We need a copper SFP module: a pluggable transceiver that turns one SFP port of a switch or server into a gigabit RJ45 port, good for 100 m of Cat 5. Data centre customers keep asking for a few copper links on fibre switches. Plan on 200,000 a year at a factory cost under $15. We make connectors and have our own board line, but no spare machining capacity and about three minutes of bench time per module.

The port side is fixed by the SFP agreement. The tail is 13.55 ± 0.25 wide, 8.55 ± 0.15 high and 47.5 mm long from the stop, open underneath for the last 10.4. The cage is 14.0 x 8.95 inside, and our shell has to be bonded to it electrically. The card edge is 9.2 x 1.0 with 20 pads, 2.25 above the underside and 3.2 inside the rear. The cage's tab locks on a 2.6 mm wide post, its face 45.0 from the rear, 0.4 to 0.75 proud when locked and under 0.1 when released. Ports sit at 16.25 pitch. In service it may stick out 25 mm at most, and it should weigh under 30 g.

A technician has to spot the release at a glance, work it with one finger at under 10 N, and swap the module without tools, host running. It mustn't release while a cable is plugged in. Locked, it holds a 90 N pull. Leaving out the cage's kick-out spring (up to 22 N), it goes in with 18 N at most and comes out with 12.5 N. The jack takes any standard plug, holds it against 50 N and presses each contact with at least 0.98 N. The host gives 3.3 V and 375 mA at most. The cable side must stand 1,500 V. Case temperature is 0 to 70 °C, with no fan of our own.

## Design

**What the port and the cable ask**

The SFP agreement fixes the tail, so the freedom lies in the nose outside the cage. Three loads matter. A 90 N pull goes through the lock post, 50 N on the plug goes through its clip, and a hand will force whatever handle I provide. Below, y runs rearward from the cage stop and z upward, with the tail's underside at z 2.9.

**A jack taller than the cage**

From the jack's seat at z 3.15 to the roof over the plug's clip at 13.45 is 10.3 mm. The tail is 8.55 high, so the whole jack stands in front of the stop.

A bought jack brings its own plastic walls. With 0.8 of plastic and 0.8 of metal on each side of a 12 mm opening, the nose would be 15.2 wide at a pitch of 16.25. I let the metal nose form the jack's sides and roof instead, at 13.6 wide. A moulded insert adds only the floor, the back wall and the contact guides.

The contacts need spring length. Rooted behind the plug, they would push the nose up to 7 mm further out, to as much as 28.1 mm against the 25 allowed. I fold them into hairpins under the plug, in a keel of the insert. The module then ends 21.1 mm in front of the stop. Under the folds lies 0.8 mm of plastic, which insulates them from the metal below.

**Locking so that a pull tightens it**

One option is a fixed post with a sliding wedge that lifts the cage's tab. The wedge would have to reach about 21 mm from the handle's hinge, in guides that dirt can bind, and push a tab whose stiffness I don't control. I choose a rocker that carries the post and draws it into the tail.

The height of its pivot decides whether it holds. Above the post, a pull would swing it open against a light return spring. I put the pivot at z 1.5, 1.1 mm below the middle of the post, so 90 N makes 99 N mm that turns the rocker shut, against a stop in the nose.

The weakest section is the arm that carries the post, 4 wide and 1.0 deep, with its middle 0.85 above the load. Bending gives 90 x 0.85 / 0.667 = 115 MPa and the direct pull 90 / 4 = 22.5 MPa, together 137 MPa, about 60 % of what zinc yields at. The trunnions bear on their seats with 45 / (0.85 x 1.5) = 35 MPa.

**A handle that the cable blocks**

A bail round the outside of the nose, with 1.2 mm arms, would be 16.0 wide. At a pitch of 16.25, the play in the cages would let neighbours touch. Mine is a frame in front of the jack, and the plug passes through it. While a plug is in, the frame can't swing, which is what the brief wants. It is brass-plated against a nickel-plated nose, so the release is easy to spot.

Swung 80 degrees, a cam on its hinge presses the rocker's front end down 1.47 mm, 13.4 mm from the pivot. That turns the rocker 6.3 degrees. The post's lower corner ends 8.5 sin 6.3° + 0.8 cos 6.3° - 1.4 = 0.33 mm inside the underside.

A tip that showed 0.5 mm in front of the hinge could be pressed down with a tool, plug or no plug. Mine ends 0.55 mm behind the hinge's front, and the shut cam lies flat over it and 0.25 mm beyond. The tip is undercut at 45 degrees, so a push from the front lifts it, which is the locking way. The post comes free only when the tip is 0.6 x 14.55 / 8.5 = 1.0 mm down. Covering the tip lengthens the cam's lever at the start from 1.15 to 1.55 mm, which adds about 0.2 N at the grips.

Two grips stand at the top with a 7 mm gap. A bar between them would block the plug's clip. Two keepers on the nose carry small beads, over which the bail's posts spring by 0.11 mm to click shut.

**Closing the shell with one screw**

The body is a tray and nose in one piece, with a bridge joining them over the top. The lid tucks a tongue under the bridge and takes one M1.6 screw near the rear. It rests on the body's walls only at the front, so the screw always clamps the board between two bosses. Two keys on the lid stand in notches of the board and take the push of the host's connector.

Four arched fingers bond the shell to the cage, two on top and one on each side. With the tail on the cage's floor, the top pair is pressed down 0.70 - 0.40 = 0.30 mm. Their tips bear on the lid, which makes each finger an arch and stiffer than a free arm of the same strip.

**One watt without a fan**

A PHY chip converts the host's serial signal to the four cable pairs, which pass through a magnetics module for isolation. The chip gives off about 0.5 W. A 7 x 7 gap pad, 2.55 thick when squeezed and of 3 W/mK, has 17 K/W, so the lid runs about 9 K below the chip's case. From there the heat goes to the cage.

The host's 3.3 V comes in through a 0.75 A fuse, because a short could otherwise overheat the board and start a fire. A fuse lasts at 75 % of its rating, and at about 85 % of that on a board at 95 °C: 0.75 x 0.75 x 0.85 = 0.48 A, over the 0.375 A that the host gives. Behind it a soft-start switch lets the voltage rise over 10 ms, so 47 µF draws 47 x 3.3 / 10 = 15.5 mA. The two have 0.4 Ω at most and lose 0.375 x 0.4 = 0.15 V. A host at 3.13 V then leaves 2.98 V, enough for the regulators that make the chip's 2.5 and 1.1 V. Those regulators, the chip's clock and the ID memory that the SFP agreement asks for aren't in the model yet. They must be placed, with a path for the regulators' heat.

The board's cable side lies just above the rocker, so a 0.1 mm polyester film goes between them.

**Making 200,000 without machining**

Milled aluminium halves fail on both cost and machine time. Folded sheet would need added pieces for the hinge, the clip's catch and the pivot seats. Hot-chamber zinc casting gives all of these to size at walls of about 0.7 mm, and 30 g leaves room for its weight.

- Body, lid, bail and rocker are zinc, tumbled and plated over copper. The body needs one slide for the jack's tunnel. The rocker's trunnions lie on the parting line. The lid's screw hole is cored for a thread-forming screw.
- The bottom plate, 0.2 thick, and the grounding spring, 0.1 thick, are hard stainless strip from progressive dies. The plate closes the rocker's seats and carries its return leaf.
- The insert is PBT with 30 % glass. One slide from the front forms its slots and the pocket for the plug's nose.
- The contacts are blanked flat from 0.45 hardened beryllium copper and stand on edge. In phosphor bronze, the deepest-crimped plug, pressed to the floor, could set them slightly and use up the 0.02 N to spare on a shallow plug. Beryllium copper yields about 40 % higher and is 15 % stiffer, so it bends about 20 % further before it sets. It costs more, but a module carries only 0.3 g of it. At 1.6 million a year, gold goes only on the arm, for cost.
- Pad, film and labels are cut on steel-rule dies.
- Chip, magnetics, fuse, soft-start switch, screw and a 1.5 mm E-clip are bought.

**Order of assembly**

1. Press the contacts into the insert, stick the film under the populated board, slide the board in under the insert's hood, lower it onto two pegs, stake them and solder the tails.
2. Stake the grounding spring into the lid and stick in the pad.
3. Slide the board unit in through the nose.
4. Tuck in the lid's tongue, swing the lid down and drive the screw.
5. Slide the bail sideways onto its two stubs, which point the same way, and click it shut.
6. Lay in the rocker, stake the plate over it and push on the E-clip.
7. Test, then label.

**Check against the brief**

- Tail: met. It is 13.36 to 13.59 wide over its draft, 8.55 high and 47.5 long. The card edge has the specified size and place. Its 20 pads aren't drawn yet.
- Post when locked: 0.6 proud as drawn, and 0.5 to 0.7 over the trunnions' play. Whether the castings' tolerances fit in the 0.05 left below 0.75 must be worked out.
- Post when released: 0.33 inside as drawn. With play and the kick-out spring's friction I estimate only 0.05 to 0.11 inside. To be tested.
- 90 N pull: met by calculation at room temperature, 137 MPa in the weakest section with the load at the post's middle and 90 x 1.15 / 0.667 + 22.5 = 178 MPa at its tip. At 70 °C zinc is about a fifth weaker, which leaves almost no margin, so the arm must get wider or deeper.
- Release force: estimated at 4.2 to 5.2 N, to be tested. No tools are needed, and brass on nickel marks the release.
- Swap with the host running: to be tested. The soft-start switch limits the inrush.
- No release with a cable in: met for the bail and for a push on the tip, but not for a hook from below. The plug blocks the bail, the shut cam covers the rocker's tip from above, and a push from the front only locks it.
- Bond to the cage: contact met. The top fingers stand 0.70 proud where the play is 0.40, the side ones 0.57 where it is 0.5.
- Push-in and pull-out forces: to be tested.
- Any standard plug: to be tested with gauges.
- Plug at 50 N: met by calculation. Each catch lip sees 25 x 0.6 / 0.43 = 35 MPa in bending, where zinc yields at about 230.
- Contact force: estimated at 1.15 N with the shallowest plug, 0.17 over the need. To be tested, and again after the deepest plug.
- Pitch: met. The nose is 14.15 wide over the hinge stub, which leaves 2.1 to a neighbour.
- Sticking out: met, 21.1 mm. The open bail reaches 30.9 during a swap.
- Mass: estimated at 23 g, to be weighed.
- Supply: 1.09 W / 3.3 V = 330 mA typical, with 0.04 W of it lost in the fuse and the soft-start switch. The maximum is to be tested.
- 100 m reach, 1,500 V and 0 to 70 °C: to be tested.
- Cost: not costed. Castings without machining, one screw and sparing gold serve it.
- Bench time: to be tested.

Some weak spots stay open. A hard 30 N on one grip alone can bend the bail, because nothing joins the grips, so its posts must get deeper. The top fingers may take a slight set when a cable first lifts the tail. They must still stand over 0.40 proud afterwards, or get a longer arch. Each side has one finger of about 3 N, less than the 4 N that faster SFP+ ports ask; I still have to ask whether the module must serve those. 
A hook reached in from underneath could still draw the rocker's front end down, though hardly by chance. That end needs a guard below it.

design.py (build123d, millimetres) builds the pieces and their assembly, and ends with product, the parts list, where each made piece names the folder of its shop programs. Its other words: bodies: what moves as one, the first standing still; joins: how the copies of a body hold; joints: a tree, each at 0 in the pose drawn; holds_by: the pair that keeps a setting, or hand, or load; flexible: thin and springy; stops: copies that meet at the end of a range; followers: pushed along until they touch; springs: their two ends; order: each copy with the way it comes from, and how far; show: about six seconds of the product at work; stands: false if it is held, hung or bolted down; mounted: what a wall, door or bench holds; set: formed after fitting; bends: pressed aside as the other moves; part_of: the larger machine; yearly: how many are made in a year; spec: the ratings, loads, sizes and flows of such a product; turn: leaves its place by turning; tools: tool points with their payload.

FILE: design.py
"""1000BASE-T copper SFP module. The tail points to +y, and y = 0 is the shoulder that stops on the host's cage."""
from math import radians, tan

from build123d import *


DRAFT, CORE_DRAFT, POCKET_DRAFT, EDGE_R, INSIDE_R, SEAM_GAP = 0.5, 1, 2, 0.3, 0.4, 0.05
LEAN = tan(radians(DRAFT))

# Tail, card edge and lock post: SFP module to INF-8074 and SFF-8432
TAIL_W, TAIL_H, TAIL_L, BELLY = 13.5, 8.55, 47.5, 2.9
TAIL_TOP = BELLY + TAIL_H
FLOOR_T, FLOOR_END, OPEN_W = 0.7, TAIL_L - 10.4, 12.2  # open underneath for the host's connector
POST_W, POST_L, POST_H, POST_Y = 2.6, 2.6, 0.6, 2.5
CARD_W, CARD_L, CARD_END = 9.2, 6.3, TAIL_L - 3.2
BOARD_W, BOARD_T, BOARD_Z = 11.4, 1.0, BELLY + 2.25
BOARD_TOP = BOARD_Z + BOARD_T
KEY_Y, KEY_L, KEY_NOTCH_X = 13.5, 1.6, 4.65  # the lid's keys stop the board against the host's connector

# Body
NOSE_W, FRONT, CHIN, NOSE_TOP = 13.6, -16.5, 0.15, 14.1
CHIN_END, STEP_Y, SHOULDER_W, SHOULDER_CUT = -2.1, 17, 7.6, 1.1
TRAY_W, BRIDGE_END, BRIDGE_Z, SEAM = 11.8, 1.7, 10.6, 10.4
TAPER_Y, TIP_LOW, TIP_HIGH, LID_END, LID_END_Z = 43.8, 4.9, 10.1, 46.5, 9.35
WINDOW_Y, WINDOW_END, WINDOW_LOW, WINDOW_HIGH, TAB_FLARE = 6.2, 12.9, 6.2, 8.3, 0.85
LEDGE_X, LEDGE_RAMP, LEDGES = 5.15, 2, [(15, 20), (31, 36)]
SCREW_Y, SCREW_D, SCREW_L, SCREW_HOLE, SCREW_SEAT = 33.9, 1.6, 5, 1.8, 4.4
COUNTERBORE_D, FLOOR_BOSS_D, BOSS_RAMP, LID_BOSS_D, PILOT_D, PILOT_L = 3.5, 4.8, 0.4, 3.3, 1.55, 4

# Jack: RJ45 to IEC 60603-7
JACK_W, JACK_FLOOR, JACK_ROOF, TUNNEL_FLOOR = 12, 4.8, 11.65, 3.15
CLIP_W, CLIP_NECK, CLIP_ROOF, CATCH_Y, NOTCH_END = 6.6, 4.4, 13.45, -14.5, -10.9
PLUG_STOP = CATCH_Y + 6.05
INSERT_W, INSERT_END, INSERT_PLAY, INSERT_LIP, LIP_END = 11.7, PLUG_STOP + 1.2, 0.1, 4.05, -15.6
KEEL_W, CHANNEL_W, CHANNEL_LOW, CHANNEL_FLOOR = 8.7, 9, 1.95, 3  # the insert's keel holds the contacts' folds
COMB_W, COMB_FLOOR, COMB_TOP, COMB_DRAFT = 0.6, 2.85, 8.3, 0.25  # the slots run out through the lip, to let the contacts in
POCKET_LOW, POCKET_END = COMB_TOP + 0.8, PLUG_STOP + 2.4  # for the plug's nose, 6.1 wide and up to 2.34 beyond its stop
HOOD_W, HOOD_T, HOOD_TAPER = 8.6, 0.8, 12  # closes that pocket against the board's room
RIB_H = 0.8  # the ribs between the slots are thinner than a wall and fill only this far, so the folds show
ANCHOR_L, ARM_L, ARM_T, DOWEL_X, DOWEL_Y, DOWEL_HOLE = 1.2, 3.5, 1.2, 4.6, -4.7, 1
BOARD_FRONT = INSERT_END + ANCHOR_L + 0.05
CONTACTS, CONTACT_PITCH, CONTACT_W, CONTACT_T = 8, 1.02, 0.45, 0.36
KNEE_Y, KNEE_Z, CONTACT_SLOPE = -12.65, 4.85, 21  # 1.15 N at least on any plug; the arm lies level with the floor up to its knee
FOLD_Y, FOLD_T, LEG_T, ARM_ROOT_T, FOLD_R, SLIT_R = -15.4, 0.65, 0.6, 0.54, 0.88, 0.33  # thickest where it bends most
TAIL_Y, TAIL_T, BARB_Y, BARB_L, BARB_H = -4.3, 0.42, -6.7, 0.5, 0.06

# Bail and its hinge; (y, z) of the bail count from the hinge's axis
HINGE_Y, HINGE_Z, KNUCKLE_R, BORE_D, SWING = -19, 2.1, 2.1, 2.15, 80
STUB_D, LUG_R = BORE_D - 0.15, TUNNEL_FLOOR - HINGE_Z
LEFT_LUG_X, LEFT_STUB_X, RIGHT_LUG, RIGHT_STUB_X, PRONG_W, PRONG_Y = -5.7, -3.8, (3.65, 5.2), 7.3, 1.2, -20.8
GROOVE_X, GROOVE_D, E_CLIP_D, E_CLIP_T, E_CLIP_ROOM = 6.3, 1.5, 4, 0.4, 4.4  # DIN 6799
BAIL_W, BAIL_FRONT, BAIL_TOP, SILL_LOW, SILL_HIGH, POST_LEAN = 13.7, -1.5, 11.8, 1.2, 2.25, 1.1
MOUTH_W, GRIP_LOW, GRIP_T, GRIP_GAP, POST_FOOT, POST_BACK = 11.9, 9.6, 1.35, 7, 1.5, 2.4
KNUCKLES = [(-5.6, -4.4), (-2.2, 1.45), (5.3, 6.25)]
CAM_X, CAM_HEEL, CAM_TOE, CAM_BACK = -1, (-1.15, -0.6), (-1.8, -0.6), 0  # shut, the cam lies flat over the rocker's tip
KEEPER_X, KEEPER_L, KEEPER_LOW, KEEPER_TIP, KEEPER_TOP = (3.4, MOUTH_W / 2 - 0.1), 1.45, 11.85, 12.5, 13.2
BEAD_Y, BEAD_R, BEAD_H, BEAD_BITE = -17.4, 0.5, 0.8, 0.11  # the bail's posts spring over these beads with 4.2 to 5.2 N on the grips
BEAD_X = MOUTH_W / 2 + BEAD_BITE - BEAD_R

# Latch rocker, from its pivot, and the bottom plate with its leaf spring
PIVOT_Y, PIVOT_Z, SEAT_D, ROCK = -6, 1.5, 1.6, 6.3
ROCKER_W, TRUNNION_D, TRUNNION_L, ROCKER_PLAY = 4, SEAT_D - 0.1, 6, 0.1
NECK, FINGER_X, FINGER_TIP, FINGER_END, FINGER_T, FINGER_EDGE = (-3.5, -2.6), -1.45, -14.55, -13.25, 0.7, 0.2
NECK_END, NECK_LOW, NECK_HIGH, ARM_END, ARM_LOW, ARM_HIGH, CEILING, FRONT_WALL = -12, -1.4, -0.15, -8.9, -0.5, 0.4, 2.45, 1
HUB_L, HUB_LOW, HUB_HIGH = 1.2, -0.8, 0.65  # deepest at the pivot, where a pull on the post bends it most
CRANK_LOW, CRANK_Y, CRANK_END, POST_ARM_T, ROCKER_END = -0.6, 2.6, 4.8, 1.05, POST_Y + POST_L + 0.3 - PIVOT_Y
PLATE_W, PLATE_L, PLATE_T, PLATE_Z = 11.9, 7.2, 0.2, PIVOT_Z - SEAT_D / 2
PEG_X, PEG_D, PEG_RIM, PEG_HEAD_T = 4.4, 1.6, 0.25, 0.3
LEAF_W, LEAF_SLOT, LEAF_ROOT, LEAF_FLAT, LEAF_L, LEAF_R, LEAF_RISE = 3.2, 0.6, 1.6, 0.3, 7.8, 2, 4.25
LEAF_DIP, LEAF_DIP_L = 10, 1.3  # the leaf dips under the rocker's hub
LEAF_PRESET = 6.5  # degrees that the leaf is bent further than it sits: 0.7 N at rest
LEAF_LEGS = [(LEAF_FLAT, LEAF_DIP, LEAF_R), (LEAF_DIP_L, -LEAF_DIP - LEAF_RISE, LEAF_R), (LEAF_L, 0, 0)]

# Lid, grounding spring and labels
LID_W, LID_T, TONGUE_L, TONGUE_T = 13.4, 0.7, 1.1, 0.6
FINGER_PITCH, TOP_WINDOW_W, TOP_FINGER_W, SIDE_FINGER_W = 4.8, 2.6, 2.2, 1.9
SPRING_W, SPRING_T, SPRING_R, SPRING_Y, BAND_L, BAND_R, SPRING_Z = 11.6, 0.1, 0.4, 3, 2.6, 0.6, TAIL_TOP - LID_T
ARCH_R, ARCH, TOP_RISE, SIDE_RISE = 3.5, 42, 0.55, 0.75
TIP_REST, CHEEK_X, CHEEK_Y, CHEEK_LOW = 11.7, 5.05, SPRING_Y + BAND_L + 0.2, BOARD_TOP + 0.25  # what the fingers bear on
LEG_Z = WINDOW_LOW + 0.1 - SPRING_Z
LEG_L = -LEG_Z - BAND_R - SPRING_T
BAND_LEGS = [(LEG_L, 90, BAND_R), (SPRING_W - 2 * (BAND_R + SPRING_T), 90, BAND_R), (LEG_L, 0, 0)]
PIN_PITCH = 6
RECESS_W, RECESS_Y, RECESS_END, RECESS_DEPTH, RECESS_CORNER = 11, 13.9, 42.4, 0.15, 2
LABEL_T, LABEL_MARGIN, SIDE_LABEL, SIDE_LABEL_AT = 0.1, 0.25, (15.8, 4.6), (36, 8)

# Parts on the board, drawn as their cases, and the gap pad at its free thickness
PHY_X, PHY_Y, PHY_W, PHY_H = -0.8, 17.4, 7, 0.9
MAGNETICS_Y, MAGNETICS_W, MAGNETICS_L, MAGNETICS_H = 5.6, 9, 9.2, 3.2
FUSE_X, FUSE_Y, FUSE_W, FUSE_L, FUSE_H = 2.5, 29, 1.6, 0.8, 0.5
SWITCH_X, SWITCH_Y, SWITCH_W, SWITCH_L, SWITCH_H = 2.5, 25.5, 2.9, 2.8, 1.45  # over its leads
PAD_T, PAD_SQUEEZE = 3, 0.45
FILM_Y, FILM_W, FILM_L, FILM_T = 1.2, 11.2, 9.4, 0.1  # between the cable side's tracks and the rocker


def patch(u0, u1, v0, v1, mode=Mode.ADD):
    """A rectangle between two pairs of bounds, in the open sketch."""
    with Locations(((u0 + u1) / 2, (v0 + v1) / 2)):
        Rectangle(abs(u1 - u0), abs(v1 - v0), mode=mode)


def side(x):
    return Plane.YZ.offset(x)


def across(y):
    return Plane.XZ.offset(-y)


def level(z):
    return Plane.XY.offset(z)


def bent_strip(start, heading, legs, thickness):
    """The section of a strip about its middle line; legs are (straight, bend angle, inside radius)."""
    with BuildSketch() as section:
        with BuildLine():
            at, way = Vector(start), Vector(1, 0).rotate(Axis.Z, heading)
            for straight, angle, radius in legs:
                at = Line(at, at + way * straight) @ 1
                if angle:
                    at, way = JernArc(at, way, radius + thickness / 2, angle) @ 1, way.rotate(Axis.Z, angle)
        trace(line_width=thickness)
    return section.sketch


def pegs(pitch, diameter, grip, staked):
    """Two pegs up through what they hold; staking spreads each end into a head of the same volume."""
    head = diameter + 2 * PEG_RIM
    with BuildPart(mode=Mode.PRIVATE) as pair, GridLocations(pitch, 0, 2, 1):
        Cylinder(diameter / 2, grip + (0 if staked else PEG_HEAD_T * (head / diameter) ** 2), align=(Align.CENTER, Align.CENTER, Align.MIN))
        if staked:
            with Locations((0, 0, grip + PEG_HEAD_T / 2)):
                Cylinder(head / 2, PEG_HEAD_T)
    return pair.part


def swung(y, z):
    """Where a point of the bail lies when the bail is open."""
    return tuple(Vector(y, z).rotate(Axis.Z, SWING) + Vector(HINGE_Y, HINGE_Z))[:2]


def finger_legs(rise):
    return [(WINDOW_Y + 0.1 - SPRING_Y - BAND_L, ARCH, SPRING_R), (rise, -2 * ARCH, ARCH_R), (rise + 0.15, 0, 0)]


def seam_line(gap=0):
    """The joint between body and lid, front to rear; the lid rests only at the front, so that the screw clamps the board."""
    return [(BRIDGE_END + gap, SEAM), (WINDOW_Y - TAB_FLARE + gap, SEAM), (WINDOW_Y + gap, WINDOW_HIGH), (WINDOW_END - gap, WINDOW_HIGH),
            (WINDOW_END + TAB_FLARE - gap, SEAM + 2 * gap), (TAPER_Y, SEAM + 2 * gap), (LID_END - gap, LID_END_Z + 3 * gap)]


UNDERSIDE = [(CHIN_END + 0.3, HINGE_Z), (CHIN_END + 0.5, BELLY - 0.3), (-SHOULDER_CUT, BELLY), (TAPER_Y, BELLY), (TAIL_L, TIP_LOW)]
LID_END_TOP = TIP_HIGH + (TAIL_TOP - TIP_HIGH) * (TAIL_L - LID_END) / (TAIL_L - TAPER_Y)


def tunnel():
    """The hollow of the nose: the insert's seat and keel, the plug's room, the clip's channel and the way under the bridge."""
    rise = (BRIDGE_END - FRONT) * LEAN
    floor = BELLY + FLOOR_T - rise
    with BuildPart() as hollow:
        for width, low, high, end in ((JACK_W, TUNNEL_FLOOR, JACK_ROOF, INSERT_END), (CHANNEL_W, CHANNEL_LOW, JACK_ROOF, INSERT_END),
                                      (CHANNEL_W, CHANNEL_FLOOR, JACK_ROOF, CHIN_END), (CLIP_W, floor, CLIP_ROOF, POCKET_END),
                                      (JACK_W, floor, BRIDGE_Z + rise, BRIDGE_END)):
            with BuildSketch(Plane((0, FRONT, 0), x_dir=(-1, 0, 0), z_dir=(0, 1, 0))) as mouth:
                patch(-width / 2, width / 2, low, high)
                fillet(mouth.vertices(), INSIDE_R)
            extrude(amount=end - FRONT, taper=DRAFT)
    return hollow.part


def comb():
    """The insert's eight slots; each runs over a ramp into the hole that grips a contact's tail."""
    back, mouth, rear, low, high = INSERT_END + 0.15, INSERT_END + 0.35, INSERT_END + ANCHOR_L, BOARD_Z - TAIL_T - 0.02, BOARD_Z + 0.02
    with BuildPart() as slots:
        with BuildSketch(side(0)):
            Polygon((FRONT, COMB_FLOOR), (PLUG_STOP + 0.15, COMB_FLOOR), (mouth, low), (rear, low), (rear, high), (mouth, high),
                    (back, high + 0.15), (back, COMB_TOP), (FRONT, COMB_TOP), align=None)
        extrude(amount=KEEL_W, both=True)
        with BuildSketch(), Locations((0, (FRONT + rear) / 2)), GridLocations(CONTACT_PITCH, 0, CONTACTS, 1):
            Trapezoid(COMB_W, rear - FRONT, 90 - COMB_DRAFT)
        extrude(amount=COMB_TOP, mode=Mode.INTERSECT)
        with BuildSketch(side(0)):
            Polygon((FRONT, COMB_FLOOR + RIB_H), (PLUG_STOP - 0.25, COMB_FLOOR + RIB_H), (back - RIB_H, low), (back - RIB_H, COMB_TOP - RIB_H),
                    (FRONT, COMB_TOP - RIB_H), align=None)
        extrude(amount=(CONTACTS - 1) * CONTACT_PITCH / 2, both=True)
    return slots.part


def contact_corners():
    """The contact's outline as (y, z, radius): from the tail's top through the slit and over the tip, then round the fold and back underneath."""
    low, high, leg, tail, top = COMB_FLOOR + 0.05, JACK_FLOOR - 0.05, COMB_FLOOR + 0.2, BOARD_Z - TAIL_T, COMB_TOP - 0.2
    crest = KNEE_Z + (PLUG_STOP - KNEE_Y) * tan(radians(CONTACT_SLOPE))
    barb = [(TAIL_Y, 0), (BARB_Y + BARB_L, 0), (BARB_Y, BARB_H), (BARB_Y - BARB_H, 0)]
    upper = [*[(y, BOARD_Z + h, 0) for y, h in barb], (INSERT_END - 0.1, BOARD_Z, 0.4), (PLUG_STOP - 0.25, leg + CONTACT_T, 0.4),
             (KNEE_Y + 2, leg + CONTACT_T - 0.04, 5), (FOLD_Y + FOLD_T, low + LEG_T, SLIT_R), (FOLD_Y + FOLD_T, high - ARM_ROOT_T, SLIT_R),
             (KNEE_Y + 0.1, KNEE_Z - CONTACT_T - 0.01, 2.4), (PLUG_STOP + CONTACT_T, crest - 0.25, 0.5), (PLUG_STOP + CONTACT_T, top, 0.15),
             (PLUG_STOP, top, 0.15), (PLUG_STOP, crest, 0.2), (KNEE_Y, KNEE_Z, 2), (FOLD_Y, high, FOLD_R)]
    lower = [(FOLD_Y, low, FOLD_R), (PLUG_STOP - 0.05, leg, 0.7), (INSERT_END + 0.15, tail, 0.3), *[(y, tail - h, 0) for y, h in barb[::-1]]]
    return upper, lower

def make_body(staked=True):
    seam = seam_line()
    sill_edge, post_edge = swung(-(KNUCKLE_R**2 - SILL_LOW**2) ** 0.5, SILL_LOW), swung(BAIL_FRONT, SILL_LOW)
    with BuildPart() as body:
        # Outside: the side view, cut to a drafted section that steps in behind the grounding fingers
        with BuildSketch(side(0)):
            Polygon((FRONT, CHIN), (CHIN_END, CHIN), *UNDERSIDE, (TAIL_L - 0.1, TIP_HIGH), (LID_END, LID_END_TOP), *seam[:2:-1],
                    (WINDOW_END - 0.05, WINDOW_LOW), (WINDOW_Y + 0.05, WINDOW_LOW), *seam[2::-1], (BRIDGE_END, TAIL_TOP),
                    (0, TAIL_TOP), (-0.1, NOSE_TOP), (FRONT, NOSE_TOP), align=None)
        extrude(amount=NOSE_W, both=True)
        for width, start, end in (NOSE_W, FRONT, STEP_Y), (TAIL_W, STEP_Y, TAIL_L):
            with BuildSketch(across(end)):
                Polygon((width / 2 - HINGE_Z * LEAN, 0), (NOSE_W, 0), (NOSE_W, NOSE_TOP), (width / 2 - (NOSE_TOP - HINGE_Z) * LEAN, NOSE_TOP),
                        (width / 2, HINGE_Z), align=None)
                mirror(about=Plane.YZ)
            extrude(amount=end - start, dir=(0, -1, 0), mode=Mode.SUBTRACT)
        with BuildSketch(level(TAIL_TOP)):
            Polygon((SHOULDER_W / 2, 0), (NOSE_W / 2, -SHOULDER_CUT), (NOSE_W / 2, 1), (SHOULDER_W / 2, 1), align=None)
            mirror(about=Plane.YZ)
        extrude(amount=NOSE_TOP - TAIL_TOP + 1, dir=(0, -0.15, 1), mode=Mode.SUBTRACT)
        fillet([e for e in body.edges().filter_by(Axis.Y) if e.center().Z > SEAM + 0.5], EDGE_R)

        # Jack: the tunnel, and the notch whose two lips catch the plug's clip
        add(tunnel(), mode=Mode.SUBTRACT)
        with BuildSketch(level(NOSE_TOP)):
            patch(-CLIP_W / 2 + 0.06, CLIP_W / 2 - 0.06, CATCH_Y, NOTCH_END)
            patch(-CLIP_NECK / 2, CLIP_NECK / 2, FRONT, CATCH_Y)
        extrude(amount=-1, mode=Mode.SUBTRACT)

        # Two keepers that stand behind the bail's grips, each with a bead on its outer side
        with BuildSketch(side(KEEPER_X[0]), side(-KEEPER_X[1])):
            Polygon((FRONT, KEEPER_TOP), (FRONT - KEEPER_L, KEEPER_TIP), (FRONT - KEEPER_L, KEEPER_LOW), (FRONT, KEEPER_LOW), align=None)
        extrude(amount=KEEPER_X[1] - KEEPER_X[0])
        with BuildSketch(level(KEEPER_LOW)), Locations((-BEAD_X, BEAD_Y), (BEAD_X, BEAD_Y)):
            Circle(BEAD_R)
        extrude(amount=BEAD_H)

        # Tray, and the open end that takes the host's connector
        with BuildSketch(across(BRIDGE_END)) as tray:
            with Locations((0, BELLY + FLOOR_T)):
                Trapezoid(TRAY_W + 2 * TAIL_H * tan(radians(CORE_DRAFT)), TAIL_H, 90 + CORE_DRAFT, align=(Align.CENTER, Align.MIN))
            fillet(tray.vertices().sort_by(Axis.Y)[:2], INSIDE_R)
        extrude(amount=BRIDGE_END - FLOOR_END, mode=Mode.SUBTRACT)
        for start, end, top in (FLOOR_END, LID_END, SEAM), (LID_END, TAIL_L, LID_END_Z):
            with BuildSketch(across(start)), Locations((0, BELLY)):
                Trapezoid(OPEN_W, top - BELLY, 90 - CORE_DRAFT, align=(Align.CENTER, Align.MIN))
            extrude(amount=start - end, mode=Mode.SUBTRACT)

        # Ledges and screw boss under the board, ramped for it to slide over
        with BuildSketch(side(0)):
            for start, end in LEDGES:
                Polygon((start - LEDGE_RAMP, BELLY + FLOOR_T), (end + 0.1, BELLY + FLOOR_T), (end, BOARD_Z), (start, BOARD_Z), align=None)
        extrude(amount=OPEN_W / 2, both=True)
        with BuildSketch(across(BRIDGE_END)), Locations((0, BELLY + FLOOR_T)):
            Trapezoid(2 * LEDGE_X, BOARD_Z - BELLY - FLOOR_T, 90 + POCKET_DRAFT, align=(Align.CENTER, Align.MIN))
        extrude(amount=BRIDGE_END - FLOOR_END, mode=Mode.SUBTRACT)
        with BuildSketch(across(SCREW_Y)) as boss:
            Polygon((0, BELLY), (FLOOR_BOSS_D / 2 + 0.1, BELLY), (FLOOR_BOSS_D / 2, BOARD_Z), (0, BOARD_Z), align=None)
            chamfer(boss.vertices().group_by(Axis.Y)[-1].sort_by(Axis.X)[-1], BOSS_RAMP)
        revolve(axis=Axis((0, SCREW_Y, 0), (0, 0, 1)))
        with Locations(Location((0, SCREW_Y, BELLY), (180, 0, 0))):
            CounterBoreHole(SCREW_HOLE / 2, COUNTERBORE_D / 2, SCREW_SEAT - BELLY)

        # Under the nose: the rocker's channel, slot and seats, the notch whose roof stops its neck, and the plate's recess
        half = ROCKER_W / 2 + ROCKER_PLAY + 0.05
        with BuildSketch(level(CHIN)):
            patch(-half, half, FRONT + FRONT_WALL, 0)
            patch(NECK[0] - 2 * ROCKER_PLAY, 0, FRONT + FRONT_WALL, PIVOT_Y - PLATE_L / 2 - 1)
        extrude(amount=CEILING - CHIN, taper=CORE_DRAFT, mode=Mode.SUBTRACT)
        with BuildSketch(level(CHIN)):
            patch(-half, half, PIVOT_Y + 1, PIVOT_Y + ROCKER_END + 0.3)
        extrude(amount=BELLY + FLOOR_T, taper=CORE_DRAFT, mode=Mode.SUBTRACT)
        with BuildSketch(level(CHIN)):
            patch(NECK[0] - ROCKER_PLAY, NECK[1] + ROCKER_PLAY, FRONT, FRONT + 2 * FRONT_WALL)
        extrude(amount=PIVOT_Z + NECK_HIGH - CHIN, mode=Mode.SUBTRACT)
        with BuildSketch(level(CHIN)), Locations((0, PIVOT_Y + 0.5)):
            RectangleRounded(PLATE_W + 0.3, PLATE_L + 1.3, 0.5)
        extrude(amount=PLATE_Z - CHIN, mode=Mode.SUBTRACT)
        with BuildSketch(side(0)):
            with Locations((PIVOT_Y, PIVOT_Z - SEAT_D / 2)):
                SlotCenterToCenter(SEAT_D, SEAT_D, rotation=90)
        extrude(amount=TRUNNION_L / 2 + 2 * ROCKER_PLAY, both=True, mode=Mode.SUBTRACT)
        with Locations(Location((0, PIVOT_Y, PLATE_Z), (180, 0, 0))):
            add(pegs(2 * PEG_X, PEG_D, PLATE_T, staked))

        # Hinge lugs, on whose front faces the open bail lands; the prong under its sill; two stubs that both point to +x
        for (left, right), edge in ((-NOSE_W / 2 + 0.05, LEFT_LUG_X), post_edge), (RIGHT_LUG, sill_edge):
            with BuildSketch(side(left)) as lug:
                Polygon((FRONT, CHIN), (FRONT, TUNNEL_FLOOR), (HINGE_Y - LUG_R / 2, TUNNEL_FLOOR), swung(0, SILL_LOW), edge, (edge[0], CHIN), align=None)
                fillet([group.sort_by(Axis.X)[0] for group in (lug.vertices().group_by(Axis.Y)[k] for k in (0, -1))], EDGE_R)
            extrude(amount=right - left)
        with BuildSketch(side(RIGHT_LUG[0])):
            Polygon((PRONG_Y, 0), (HINGE_Y, 0), (HINGE_Y + 1, CHIN), sill_edge, (PRONG_Y, sill_edge[1]), align=None)
        extrude(amount=PRONG_W)
        for diameter, start, end in ((STUB_D, LEFT_LUG_X, LEFT_STUB_X), (STUB_D, RIGHT_LUG[1], GROOVE_X), (GROOVE_D, GROOVE_X, RIGHT_STUB_X),
                                     (STUB_D, GROOVE_X + E_CLIP_T + 0.05, RIGHT_STUB_X)):
            with BuildSketch(side(start)):
                with Locations((HINGE_Y, HINGE_Z)):
                    Circle(diameter / 2)
            extrude(amount=end - start)
        fillet(body.edges().filter_by(GeomType.CIRCLE).group_by(Axis.X)[-1], 0.15)
        with BuildSketch(level(CHANNEL_LOW)):  # lug and stub are stepped down in front of the keel's channel
            patch(-CHANNEL_W / 2, CHANNEL_W / 2, PRONG_Y, FRONT)
        extrude(amount=KNUCKLE_R, mode=Mode.SUBTRACT)
    return body.part


def make_lid(staked=True):
    start, inner, cheek, rim = BRIDGE_END + SEAM_GAP, SPRING_W / 2 + 0.1, SPRING_W / 2 - SPRING_T - 0.03, SEAM + 2 * SEAM_GAP
    with BuildPart() as lid:
        with BuildSketch(side(0)):
            Polygon(*seam_line(SEAM_GAP), (LID_END - SEAM_GAP, LID_END_TOP), (TAPER_Y, TAIL_TOP), (start, TAIL_TOP), align=None)
        extrude(amount=LID_W / 2, both=True)
        fillet([e for e in lid.edges() if abs(e.center().X) > inner and e.center().Z > SEAM + 0.5 and e.length > 2], EDGE_R)

        # Underside: room for the grounding spring, a rest under its top fingers' tips, cheeks behind the side ones, and two keys
        with BuildSketch(level(SPRING_Z)):
            patch(-inner, inner, SPRING_Y - 0.3, CHEEK_Y)
            patch(-CHEEK_X, CHEEK_X, CHEEK_Y, TIP_REST)
        extrude(amount=WINDOW_LOW - SPRING_Z, mode=Mode.SUBTRACT)
        with BuildSketch(level(SPRING_Z - LID_T)):
            patch(-CHEEK_X, CHEEK_X, TIP_REST, WINDOW_END + TAB_FLARE)
        extrude(amount=WINDOW_LOW - SPRING_Z, mode=Mode.SUBTRACT)
        with BuildSketch(level(CHEEK_LOW)):
            patch(CHEEK_X, cheek, CHEEK_Y, KEY_Y + (CHEEK_LOW - BOARD_TOP) / 2)
            mirror(about=Plane.YZ)
        extrude(amount=SPRING_Z - CHEEK_LOW, taper=-CORE_DRAFT)
        with BuildSketch(side(CHEEK_X), side(-cheek)):  # the rear face leans, to follow the lid's swing
            Polygon((KEY_Y - KEY_L, CHEEK_LOW), (KEY_Y - KEY_L + 0.1, BOARD_TOP - 0.8), (KEY_Y - 0.4, BOARD_TOP - 0.8),
                    (KEY_Y + (CHEEK_LOW - BOARD_TOP) / 2, CHEEK_LOW), align=None)
        extrude(amount=cheek - CHEEK_X)

        # The spring's pegs, the tongue, lips, heat pedestal and cored screw boss
        with Locations(Location((0, SPRING_Y + BAND_L / 2, SPRING_Z), (180, 0, 0))):
            add(pegs(PIN_PITCH, PEG_D, SPRING_T, staked))
        with BuildSketch(side(0)) as tongue:
            patch(start - TONGUE_L, SPRING_Y - 0.3, BRIDGE_Z - TONGUE_T, BRIDGE_Z)
            chamfer(tongue.vertices().group_by(Axis.X)[0].sort_by(Axis.Y)[-1], BRIDGE_Z - SEAM)
        extrude(amount=BOARD_W / 2, both=True)
        with BuildSketch(level(rim)):
            patch(inner - 0.7, inner, WINDOW_END + 2, FLOOR_END - 0.5)
            mirror(about=Plane.YZ)
        extrude(amount=-LID_T, taper=POCKET_DRAFT)
        with BuildSketch(level(SPRING_Z)):
            with Locations((PHY_X, PHY_Y)):
                RectangleRounded(PHY_W + 0.4, PHY_W + 1.4, 0.5)
        extrude(amount=BOARD_TOP + PHY_H + PAD_T - PAD_SQUEEZE - SPRING_Z)
        with BuildSketch(level(BOARD_TOP)):
            with Locations((0, SCREW_Y)):
                Circle(LID_BOSS_D / 2)
        extrude(amount=rim - BOARD_TOP, taper=-POCKET_DRAFT)
        with BuildSketch(level(BOARD_TOP)):
            with Locations((0, SCREW_Y)):
                Circle(PILOT_D / 2)
        extrude(amount=PILOT_L, taper=CORE_DRAFT, mode=Mode.SUBTRACT)

        # Top: windows for the grounding fingers, and the label's recess
        with BuildSketch(level(TAIL_TOP)):
            with Locations((0, (WINDOW_Y + WINDOW_END) / 2 + 0.1)), GridLocations(FINGER_PITCH, 0, 2, 1):
                Rectangle(TOP_WINDOW_W, WINDOW_END - WINDOW_Y)
        extrude(amount=-LID_T - SPRING_T, mode=Mode.SUBTRACT)
        with BuildSketch(level(TAIL_TOP)):
            add(label_outline(0))
        extrude(amount=-RECESS_DEPTH, mode=Mode.SUBTRACT)
    return lid.part


def label_outline(margin):
    with BuildSketch() as outline:
        patch(margin - RECESS_W / 2, RECESS_W / 2 - margin, RECESS_Y + margin, RECESS_END - margin)
        chamfer(outline.vertices().group_by(Axis.Y)[0].sort_by(Axis.X)[0], RECESS_CORNER)
        fillet(outline.vertices(), 0.5)
    return outline.sketch


def make_bail():
    rear = FRONT - HINGE_Y
    with BuildPart() as bail:
        # Frame round the plug, with two grips at the top
        with BuildSketch(side(0)):
            Polygon((BAIL_FRONT, SILL_LOW), (POST_BACK, SILL_LOW), (rear, BAIL_TOP), (BAIL_FRONT, BAIL_TOP), (BAIL_FRONT, GRIP_LOW),
                    (BAIL_FRONT + POST_LEAN, GRIP_LOW), (BAIL_FRONT, SILL_HIGH), align=None)
        extrude(amount=BAIL_W / 2, both=True)
        fillet([e for e in bail.edges() if abs(e.center().X) > 1 and e.center().Y < 1 and e.center().Z > SILL_LOW and abs(e.center().Z - GRIP_LOW) > 0.1], 0.2)
        with BuildSketch(across(BAIL_FRONT)) as mouth:  # the sill rises into each post, just under the plug's path
            Polygon((0, SILL_HIGH), (MOUTH_W / 2 - 1, SILL_HIGH), (MOUTH_W / 2, JACK_FLOOR - HINGE_Z), (MOUTH_W / 2, GRIP_LOW), (0, GRIP_LOW), align=None)
            fillet(mouth.vertices().group_by(Axis.X)[-1].sort_by(Axis.Y)[0], EDGE_R)
            mirror(about=Plane.YZ)
        extrude(amount=rear - BAIL_FRONT, dir=(0, 1, 0), taper=-DRAFT, mode=Mode.SUBTRACT)
        with BuildSketch(level(GRIP_LOW)):  # the gap between the grips, the room behind them, and a groove in each post for its bead
            patch(-GRIP_GAP / 2, GRIP_GAP / 2, BAIL_FRONT, rear)
            patch(-MOUTH_W / 2, MOUTH_W / 2, BAIL_FRONT + GRIP_T, rear)
            with Locations((-BEAD_X, BEAD_Y - HINGE_Y), (BEAD_X, BEAD_Y - HINGE_Y)):
                Circle(BEAD_R + 0.05)
        extrude(amount=BAIL_TOP - GRIP_LOW, mode=Mode.SUBTRACT)
        with BuildSketch(across(KNUCKLE_R)):  # the sill keeps 1.5 from the contacts
            patch(1 - MOUTH_W / 2, MOUTH_W / 2 - 1, SILL_LOW, SILL_HIGH)
        extrude(amount=KNUCKLE_R - rear, mode=Mode.SUBTRACT)

        # Three knuckles, joined by the sill and by the cam that presses the rocker's finger down
        for left, right in KNUCKLES:
            with BuildSketch(side(left)):
                Circle(KNUCKLE_R)
            extrude(amount=right - left)
        with BuildSketch(side(KNUCKLES[0][1])):
            Circle(KNUCKLE_R)
            Polygon((-KNUCKLE_R, 0), CAM_TOE, CAM_HEEL, (CAM_HEEL[0], SILL_LOW), (0, SILL_LOW), (0, KNUCKLE_R), (-KNUCKLE_R, KNUCKLE_R), align=None, mode=Mode.INTERSECT)
        extrude(amount=KNUCKLES[1][0] - KNUCKLES[0][1])
        with BuildSketch(side(KNUCKLES[1][1])):
            Circle(KNUCKLE_R)
            patch(-KNUCKLE_R, 0, SILL_LOW, KNUCKLE_R, Mode.INTERSECT)
        extrude(amount=KNUCKLES[2][0] - KNUCKLES[1][1])
        with BuildSketch(side(KNUCKLES[1][0])):
            Polygon((-KNUCKLE_R, 0), (-KNUCKLE_R, -KNUCKLE_R), (CAM_BACK, -KNUCKLE_R), (CAM_BACK, CAM_HEEL[1]), CAM_TOE, align=None)
        extrude(amount=CAM_X - KNUCKLES[1][0], mode=Mode.SUBTRACT)

        # Bores, and room for the E-clip; the left post keeps the sill's full depth over its stop
        for left, right in KNUCKLES[::2]:
            with BuildSketch(side(left)):
                Circle(BORE_D / 2)
            extrude(amount=right - left, mode=Mode.SUBTRACT)
        with BuildSketch(side(KNUCKLES[2][1])):
            Circle(E_CLIP_ROOM / 2)
            patch(-KNUCKLE_R, rear, 0, POST_FOOT)
        extrude(amount=1, mode=Mode.SUBTRACT)
    return bail.part


def make_rocker():
    belly, post, heel = BELLY - PIVOT_Z, POST_Y - PIVOT_Y, HINGE_Z + CAM_HEEL[1] - PIVOT_Z
    finger = [(FINGER_END, heel), (FINGER_TIP, heel), (FINGER_TIP, heel - FINGER_EDGE)]  # undercut below, so that a push from the front lifts it
    with BuildPart() as rocker:
        with BuildSketch(side(0)):  # the tail lies just inside the belly, and its end is ramped across the whole width
            Polygon((ARM_END, ARM_LOW), (-2 * HUB_L, HUB_LOW), (0, HUB_LOW), (HUB_L, CRANK_LOW), (CRANK_Y, CRANK_LOW), (CRANK_END, belly + 0.05),
                    (ROCKER_END - 0.8, belly + 0.05), (ROCKER_END, belly + 0.35), (ROCKER_END, belly + 0.7), (post, belly + POST_ARM_T),
                    (CRANK_END - 1.1, belly + POST_ARM_T), (HUB_L, HUB_HIGH), (0, HUB_HIGH), (-HUB_L, ARM_HIGH), (ARM_END, ARM_HIGH), align=None)
        extrude(amount=ROCKER_W / 2, both=True)
        with BuildSketch(level(ARM_LOW)):
            Polygon((NECK[0], ARM_END), (0, ARM_END), (0, ARM_END + 5), (NECK[0], ARM_END + 2), align=None)
        extrude(amount=ARM_HIGH - ARM_LOW)
        with BuildSketch(side(NECK[0])):  # the neck's level top rests against the body
            Polygon(*finger, (FINGER_TIP + heel - FINGER_EDGE - NECK_LOW, NECK_LOW), (ARM_END, NECK_LOW), (ARM_END + 2, ARM_LOW), (ARM_END + 2, ARM_HIGH), (ARM_END, ARM_HIGH),
                    (ARM_END - 0.4, NECK_HIGH), (NECK_END + 1, NECK_HIGH), (NECK_END - 0.5, -0.5), (FINGER_END + 0.3, -0.5), align=None)
        extrude(amount=NECK[1] - NECK[0])
        with BuildSketch(side(NECK[1])):
            Polygon(*finger, (FINGER_TIP + FINGER_T - FINGER_EDGE, heel - FINGER_T), (FINGER_END, heel - FINGER_T), align=None)
        extrude(amount=FINGER_X - NECK[1])
        with BuildSketch(side(0)):  # lock post: square to the front, a ramp to the rear
            Polygon((post, belly + 0.5), (post, belly - POST_H), (post + 0.8, belly - POST_H), (post + POST_L, belly), (ROCKER_END, belly + 0.35), align=None)
        extrude(amount=POST_W / 2, both=True)
        Cylinder(TRUNNION_D / 2, TRUNNION_L, rotation=(0, 90, 0))
    return rocker.part


def make_bottom_plate():
    with BuildPart() as plate:
        with BuildSketch():
            RectangleRounded(PLATE_W, PLATE_L, 0.5)
            patch(-LEAF_W / 2 - LEAF_SLOT, LEAF_W / 2 + LEAF_SLOT, -PLATE_L, LEAF_ROOT, Mode.SUBTRACT)
            with GridLocations(2 * PEG_X, 0, 2, 1):
                Circle(PEG_D / 2 + 0.05, mode=Mode.SUBTRACT)
        extrude(amount=PLATE_T)
        with BuildSketch(side(0)):
            add(bent_strip((LEAF_ROOT, PLATE_T / 2), 180, LEAF_LEGS, PLATE_T))
        extrude(amount=LEAF_W / 2, both=True)
    return plate.part


def make_grounding_spring():
    """The origin is on the band's top face, at its rear edge."""
    with BuildPart() as spring:
        with BuildSketch(across(0)):
            add(bent_strip(((SPRING_W - SPRING_T) / 2, LEG_Z), 90, BAND_LEGS, SPRING_T))
        extrude(amount=BAND_L, dir=(0, -1, 0))
        with Locations((0, -BAND_L / 2)), GridLocations(PIN_PITCH, 0, 2, 1):
            Hole(PEG_D / 2 + 0.05)
        with BuildSketch(side(-FINGER_PITCH / 2), side(FINGER_PITCH / 2)):
            add(bent_strip((0, -SPRING_T / 2), 0, finger_legs(TOP_RISE), SPRING_T))
        extrude(amount=TOP_FINGER_W / 2, both=True)
        with BuildSketch(*[Plane((0, 0, LEG_Z + SIDE_FINGER_W / 2), x_dir=(0, 1, 0), z_dir=(0, 0, up)) for up in (1, -1)]):
            add(bent_strip((0, (SPRING_W - SPRING_T) / 2), 0, finger_legs(SIDE_RISE), SPRING_T))
        extrude(amount=SIDE_FINGER_W / 2, both=True)
    return spring.part

def make_jack_insert(staked=True):
    low, top, half = TUNNEL_FLOOR + INSERT_PLAY, JACK_ROOF - 2 * INSERT_PLAY, INSERT_W / 2
    with BuildPart() as insert:
        with BuildSketch(side(0)):
            Polygon((FRONT + 0.05, low), (INSERT_END, low), (INSERT_END, top), (PLUG_STOP + 0.1, top), (PLUG_STOP, JACK_FLOOR),
                    (LIP_END + 0.5, JACK_FLOOR), (LIP_END, INSERT_LIP), (FRONT + 0.05, INSERT_LIP), align=None)
        extrude(amount=half, both=True)
        with BuildSketch(level(low)):
            patch(-KEEL_W / 2, KEEL_W / 2, FRONT + 0.05, INSERT_END)
        extrude(amount=CHANNEL_LOW - TUNNEL_FLOOR)
        chamfer([e for e in insert.edges().filter_by(Axis.Y) if e.center().Z < HINGE_Z + 0.2 or e.center().Z < low + 0.1 and abs(e.center().X) > half - 0.1], 0.2)

        # The pocket for the plug's nose and the root of its clip, in a hood behind the back wall
        with BuildSketch(level(COMB_TOP)), Locations((0, INSERT_END - HOOD_T)):
            Trapezoid(HOOD_W, POCKET_END - INSERT_END + 2 * HOOD_T, 90 - HOOD_TAPER, align=(Align.CENTER, Align.MIN))
        extrude(amount=top - COMB_TOP, taper=DRAFT)
        with BuildSketch(level(POCKET_LOW)) as pocket:
            with Locations((0, PLUG_STOP)):
                Trapezoid(CLIP_W, POCKET_END - PLUG_STOP, 90 - POCKET_DRAFT, align=(Align.CENTER, Align.MIN))
            fillet(pocket.vertices().group_by(Axis.Y)[-1], EDGE_R)
        extrude(amount=top, mode=Mode.SUBTRACT)

        # The bar that grips the contacts' barbs, and two arms whose pegs are heat-staked over the board
        with BuildSketch(across(INSERT_END)):
            patch(-KEEL_W / 2, KEEL_W / 2, low + INSERT_PLAY, BOARD_Z)
            patch(0.1 - half, half - 0.1, BOARD_Z - ARM_T, POCKET_LOW)
        extrude(amount=ANCHOR_L, dir=(0, 1, 0))
        add(comb(), mode=Mode.SUBTRACT)
        with BuildSketch(level(BOARD_Z)):
            patch(CONTACTS * CONTACT_PITCH / 2, half - 0.1, INSERT_END, INSERT_END + ARM_L)
            mirror(about=Plane.YZ)
        extrude(amount=-ARM_T)
        with Locations((0, DOWEL_Y, BOARD_Z)):
            add(pegs(2 * DOWEL_X, DOWEL_HOLE - 0.1, BOARD_T, staked))
    return insert.part


def make_contact():
    """A flat hairpin that stands on edge, drawn free."""
    corners = sum(contact_corners(), [])
    with BuildPart() as contact:
        with BuildSketch(side(0)) as blank:
            Polygon(*[corner[:2] for corner in corners], align=None)
            for y, z, radius in corners:
                if radius:
                    fillet(blank.vertices().sort_by_distance((y, z))[0], radius)
        extrude(amount=CONTACT_W / 2, both=True)
    return contact.part


def make_board():
    with BuildPart() as board:
        with BuildSketch() as outline:
            patch(-BOARD_W / 2, BOARD_W / 2, BOARD_FRONT, CARD_END - CARD_L)
            patch(-CARD_W / 2, CARD_W / 2, 0, CARD_END)
            fillet(outline.vertices().filter_by(lambda v: v.Y > 0), 0.5)
            with Locations((0, KEY_Y - KEY_L * 0.7)), GridLocations(BOARD_W + 2 * KEY_NOTCH_X, 0, 2, 1):
                RectangleRounded(BOARD_W, KEY_L * 1.4, 0.4, mode=Mode.SUBTRACT)
            with Locations((0, SCREW_Y)):
                Circle(SCREW_HOLE / 2, mode=Mode.SUBTRACT)
            with Locations((-DOWEL_X, DOWEL_Y), (DOWEL_X, DOWEL_Y)):
                Circle(DOWEL_HOLE / 2, mode=Mode.SUBTRACT)
        extrude(amount=BOARD_T)
    return board.part


def make_flat(outline, thickness):
    with BuildPart() as flat:
        with BuildSketch():
            add(outline)
        extrude(amount=thickness)
    return flat.part


def make_top_label():
    return make_flat(label_outline(LABEL_MARGIN), LABEL_T)


def make_side_label():
    return make_flat(RectangleRounded(*SIDE_LABEL, 0.6), LABEL_T)


def make_thermal_pad():
    return make_flat(RectangleRounded(PHY_W, PHY_W, 0.5), PAD_T)


def make_film():
    return make_flat(RectangleRounded(FILM_W, FILM_L, 0.5), FILM_T)


def make_phy():
    return make_flat(Rectangle(PHY_W, PHY_W), PHY_H)


def make_magnetics():
    return make_flat(Rectangle(MAGNETICS_W, MAGNETICS_L), MAGNETICS_H)


def make_fuse():
    return make_flat(Rectangle(FUSE_W, FUSE_L), FUSE_H)


def make_soft_start_switch():
    return make_flat(Rectangle(SWITCH_W, SWITCH_L), SWITCH_H)


def make_e_clip():
    with BuildPart() as clip:
        with BuildSketch():
            Circle(E_CLIP_D / 2)
            Circle(GROOVE_D / 2, mode=Mode.SUBTRACT)
            Polygon((-0.64, 0), (-0.64, -0.8), (-1, -2), (1, -2), (0.64, -0.8), (0.64, 0), align=None, mode=Mode.SUBTRACT)
            with PolarLocations(GROOVE_D / 2, 2, 35, 220):
                Circle(0.45, mode=Mode.SUBTRACT)
        extrude(amount=E_CLIP_T)
    return clip.part


def make_screw():
    with BuildPart() as screw:
        Cylinder(1.6, 1.3, align=(Align.CENTER, Align.CENTER, Align.MIN))
        fillet(screw.edges().sort_by(Axis.Z)[-1], 0.6)
        Cylinder(SCREW_D / 2, SCREW_L, align=(Align.CENTER, Align.CENTER, Align.MAX))
        with Locations((0, 0, 1.3)), PolarLocations(0, 2, 0, 180):
            Box(1.7, 0.4, 1.6, mode=Mode.SUBTRACT)
    return screw.part


if __name__ == "__main__":
    contact = make_contact()
    label_x = TAIL_W / 2 - (SIDE_LABEL_AT[1] - HINGE_Z) * LEAN
    assembly = Compound(children=[
        Location() * make_body(),  # Body-1
        Location() * make_lid(),  # Lid-1
        Location((0, HINGE_Y, HINGE_Z)) * make_bail(),  # Bail-1
        side(GROOVE_X + 0.025).location * Location((HINGE_Y, HINGE_Z), -15) * make_e_clip(),  # E-clip-1
        Location((0, PIVOT_Y, PIVOT_Z)) * make_rocker(),  # Latch rocker-1
        Location((0, PIVOT_Y, PLATE_Z - PLATE_T)) * make_bottom_plate(),  # Bottom plate-1
        Location((0, SPRING_Y + BAND_L, SPRING_Z)) * make_grounding_spring(),  # Grounding spring-1
        Location() * make_jack_insert(),  # Jack insert-1
        *[Location(((k - (CONTACTS - 1) / 2) * CONTACT_PITCH, 0, 0)) * contact for k in range(CONTACTS)],  # Jack contact
        Location((0, 0, BOARD_Z)) * make_board(),  # Board-1
        Location((PHY_X, PHY_Y, BOARD_TOP)) * make_phy(),  # PHY chip-1
        Location((0, MAGNETICS_Y, BOARD_TOP)) * make_magnetics(),  # Magnetics-1
        Location((FUSE_X, FUSE_Y, BOARD_TOP)) * make_fuse(),  # Fuse-1
        Location((SWITCH_X, SWITCH_Y, BOARD_TOP)) * make_soft_start_switch(),  # Soft-start switch-1
        Location((0, FILM_Y, BOARD_Z - FILM_T)) * make_film(),  # Insulating film-1
        Location((PHY_X, PHY_Y, BOARD_TOP + PHY_H)) * make_thermal_pad(),  # Thermal pad-1
        Location((0, SCREW_Y, SCREW_SEAT), (180, 0, 0)) * make_screw(),  # Screw-1
        Location((0, 0, TAIL_TOP - RECESS_DEPTH)) * make_top_label(),  # Top label-1
        Location((label_x, *SIDE_LABEL_AT), (0, -DRAFT, 0)) * Plane.YZ.location * make_side_label(),  # Side label-1
    ])

CONTACT_COPIES = [f"Jack contact-{k + 1}" for k in range(CONTACTS)]
product = {
    "name": "1000BASE-T copper SFP module",
    "yearly": 200000,
    "pieces": {
        "Body": {"folder": "body", "material": "zinc", "finish": "nickel", "set": True},
        "Lid": {"folder": "lid", "material": "zinc", "finish": "nickel", "set": True},
        "Bail": {"folder": "bail", "material": "zinc", "finish": "brass"},
        "Latch rocker": {"folder": "rocker", "material": "zinc", "finish": "nickel"},
        "Bottom plate": {"folder": "bottom_plate", "material": "stainless spring steel 301", "finish": "stainless steel", "flexible": True},  # only its leaf bends
        "Grounding spring": {"folder": "grounding_spring", "material": "stainless spring steel 301", "finish": "stainless steel", "flexible": True},
        "Jack insert": {"folder": "jack_insert", "material": "PBT-GF30 V0", "finish": "black plastic", "set": True},
        "Jack contact": {"folder": "contact", "material": "beryllium copper", "finish": "gold", "flexible": True},
        "Board": {"folder": "board", "material": "FR4", "finish": "green"},
        "Thermal pad": {"folder": "thermal_pad", "material": "silicone", "finish": "grey rubber"},  # ceramic-filled gap pad of 3 W/mK
        "Insulating film": {"folder": "film", "material": "PET", "finish": "clear"},
        "Top label": {"folder": "top_label", "material": "PET", "finish": "white plastic"},
        "Side label": {"folder": "side_label", "material": "PET", "finish": "white plastic"},
        "PHY chip": {"bought": "gigabit Ethernet PHY chip DP83869HM, 1000BASE-T to 1000BASE-X, QFN-48 7 x 7, 0.5 W", "finish": "black plastic", "grams": 0.14},
        "Magnetics": {"bought": "1000BASE-T magnetics module wound to order, four 1:1 transformers with chokes, 1500 V, 9 x 9.2 x 3.2", "finish": "black plastic", "grams": 0.7},
        "Fuse": {"bought": "chip fuse 0.75 A, fast-acting, 0603, 0.3 ohm at most", "finish": "white plastic", "grams": 0.002},
        "Soft-start switch": {"bought": "load switch TPS22918 with adjustable rise time, SOT-23-6", "finish": "black plastic", "grams": 0.015},
        "Screw": {"bought": "thread-forming pan head screw M1.6 x 5, trilobular", "material": "steel", "finish": "zinc steel", "grams": 0.13,
                  "threads": [{"male": True, "d": SCREW_D, "pitch": -0.35, "from": [0, 0, 0], "to": [0, 0, -SCREW_L]}]},
        "E-clip": {"bought": "DIN6799 1.5", "finish": "blackened steel"},
    },
    "bodies": {"frame": ["Body-1"], "bail": ["Bail-1"], "rocker": ["Latch rocker-1"]},
    "joins": [["Body-1", "Bottom plate-1", "stake"], ["Lid-1", "Grounding spring-1", "stake"], ["Jack insert-1", "Board-1", "stake"],
              ["PHY chip-1", "Board-1", "solder"], ["Magnetics-1", "Board-1", "solder"],
              ["Fuse-1", "Board-1", "solder"], ["Soft-start switch-1", "Board-1", "solder"],
              ["Thermal pad-1", "Lid-1", "glue"], ["Insulating film-1", "Board-1", "glue"], ["Top label-1", "Lid-1", "glue"], ["Side label-1", "Body-1", "glue"],  # self-adhesive
              *[[c, "Jack insert-1", "press"] for c in CONTACT_COPIES],  # the barbs only hold them until they are soldered
              *[[c, "Board-1", "solder"] for c in CONTACT_COPIES]],
    "joints": [
        {"name": "bail", "type": "hinge", "on": "frame", "moves": "bail", "at": [0, HINGE_Y, HINGE_Z], "axis": [1, 0, 0], "range": [0, SWING],
         "holds_by": ["Bail-1", "Body-1"]},  # the keepers' beads lie in the grooves of its posts
        {"name": "latch", "type": "hinge", "on": "frame", "moves": "rocker", "at": [0, PIVOT_Y, PIVOT_Z], "axis": [1, 0, 0], "range": [0, ROCK]}],
    "followers": [{"joint": "latch", "between": ["Latch rocker-1", "Bail-1"], "toward": -1}],
    "bends": [["Bottom plate-1", "Latch rocker-1"]],
    "springs": [{"copy": "Bottom plate-1", "from": ["frame", [0, PIVOT_Y + LEAF_ROOT, PLATE_Z]], "to": ["rocker", [0, PIVOT_Y + ARM_END + 0.3, PIVOT_Z + ARM_LOW]]}],
    "stops": [{"joint": "bail", "at": 0, "between": ["Bail-1", "Body-1"]}, {"joint": "bail", "at": SWING, "between": ["Bail-1", "Body-1"]},
              {"joint": "latch", "at": 0, "between": ["Latch rocker-1", "Body-1"]}],
    "order": [
        {"group": "card", "steps": [
            {"put": ["Jack insert-1"]},
            {"put": CONTACT_COPIES, "from": [0, -1, 0], "travel": 15},
            {"group": "board", "steps": [{"put": ["Board-1"]}, {"put": ["PHY chip-1", "Magnetics-1", "Fuse-1", "Soft-start switch-1"], "from": [0, 0, 1], "travel": 5},
                                         {"put": ["Insulating film-1"], "from": [0, 0, -1], "travel": 5}]},
            {"put": ["@board"], "path": [[0, 0, 1.9], [0, 3, 0], [0, 0, 6]]}]},  # in under the hood, then down onto the pegs
        {"group": "lid", "steps": [
            {"put": ["Lid-1"]},
            {"put": ["Grounding spring-1"], "turn": {"at": [0, TIP_REST + 0.5, SPRING_Z], "axis": [1, 0, 0], "angle": 20}, "path": [[0, -1, -0.4], [0, 0, -8]]},
            {"put": ["Thermal pad-1"], "from": [0, 0, -1], "travel": 8}]},
        {"put": ["Body-1"]},
        {"put": ["@card"], "from": [0, -1, 0], "travel": 70},
        {"put": ["@lid"], "turn": {"at": [0, BRIDGE_END, TAIL_TOP], "axis": [1, 0, 0], "angle": 12}, "path": [[0, 1.2, 0], [0, 0, 12]]},
        {"put": ["Screw-1"], "from": [0, 0, -1], "travel": 10},
        {"put": ["Bail-1"], "turn": {"at": [0, HINGE_Y, HINGE_Z], "axis": [1, 0, 0], "angle": 20},  # slid on ajar, then clicked shut
         "path": [[LEFT_STUB_X - KNUCKLES[0][0] + 0.1, 0, 0], [0, 0, 3], [0, -12, 0]]},
        {"put": ["Latch rocker-1"], "from": [0, 0, -1], "travel": 8},
        {"put": ["Bottom plate-1"], "from": [0, 0, -1], "travel": 5},
        {"put": ["E-clip-1"], "turn": {"at": [0, HINGE_Y, HINGE_Z], "axis": [1, 0, 0], "angle": 195}, "from": [0, 0, -1], "travel": 6},  # pushed on from below, then turned
        {"put": ["Top label-1"], "from": [0, 0, 1], "travel": 5},
        {"put": ["Side label-1"], "from": [1, 0, 0], "travel": 5}],
    "show": [{"move": {"bail": SWING}, "seconds": 2}, {"move": {"bail": SWING}, "seconds": 1}, {"move": {"bail": 0}, "seconds": 2}],
    "stands": False, "mounted": ["Body-1"], "part_of": "network switch",
    "spec": {"mates": [["Body-1", "SFP module"], ["Body-1", "RJ45 jack"]],
             "swap": {"pull": [0, -1, 0], "grip": "Bail-1", "release": "bail", "tools": False},
             "volts": 3.3, "watts": 1.09, "grams": 23, "size": [14, 69, 14.1], "celsius": [0, 70],  # the width leaves out the sprung fingers
             "work": [{"drive": "bail", "by": "finger", "out": "latch", "travel": ROCK, "newtons": 90}],  # N mm, with the cage's 22 N kick-out spring on the post
             "loads": [{"on": "Latch rocker-1", "newtons": 90, "way": [0, 1, 0], "at": [0, POST_Y, BELLY - POST_H / 2]},
                       {"on": "Body-1", "newtons": 50, "way": [0, -1, 0], "at": [CLIP_NECK / 2 + 0.5, CATCH_Y, CLIP_ROOF + 0.3]},
                       {"on": "Bail-1", "newtons": 12.5, "way": [0, -1, 0], "at": [0, HINGE_Y, HINGE_Z]},  # the pull on the open bail, stated at its hinge
                       {"joint": "bail", "newtons": 30}]},  # a finger that forces the bail against its stop
}
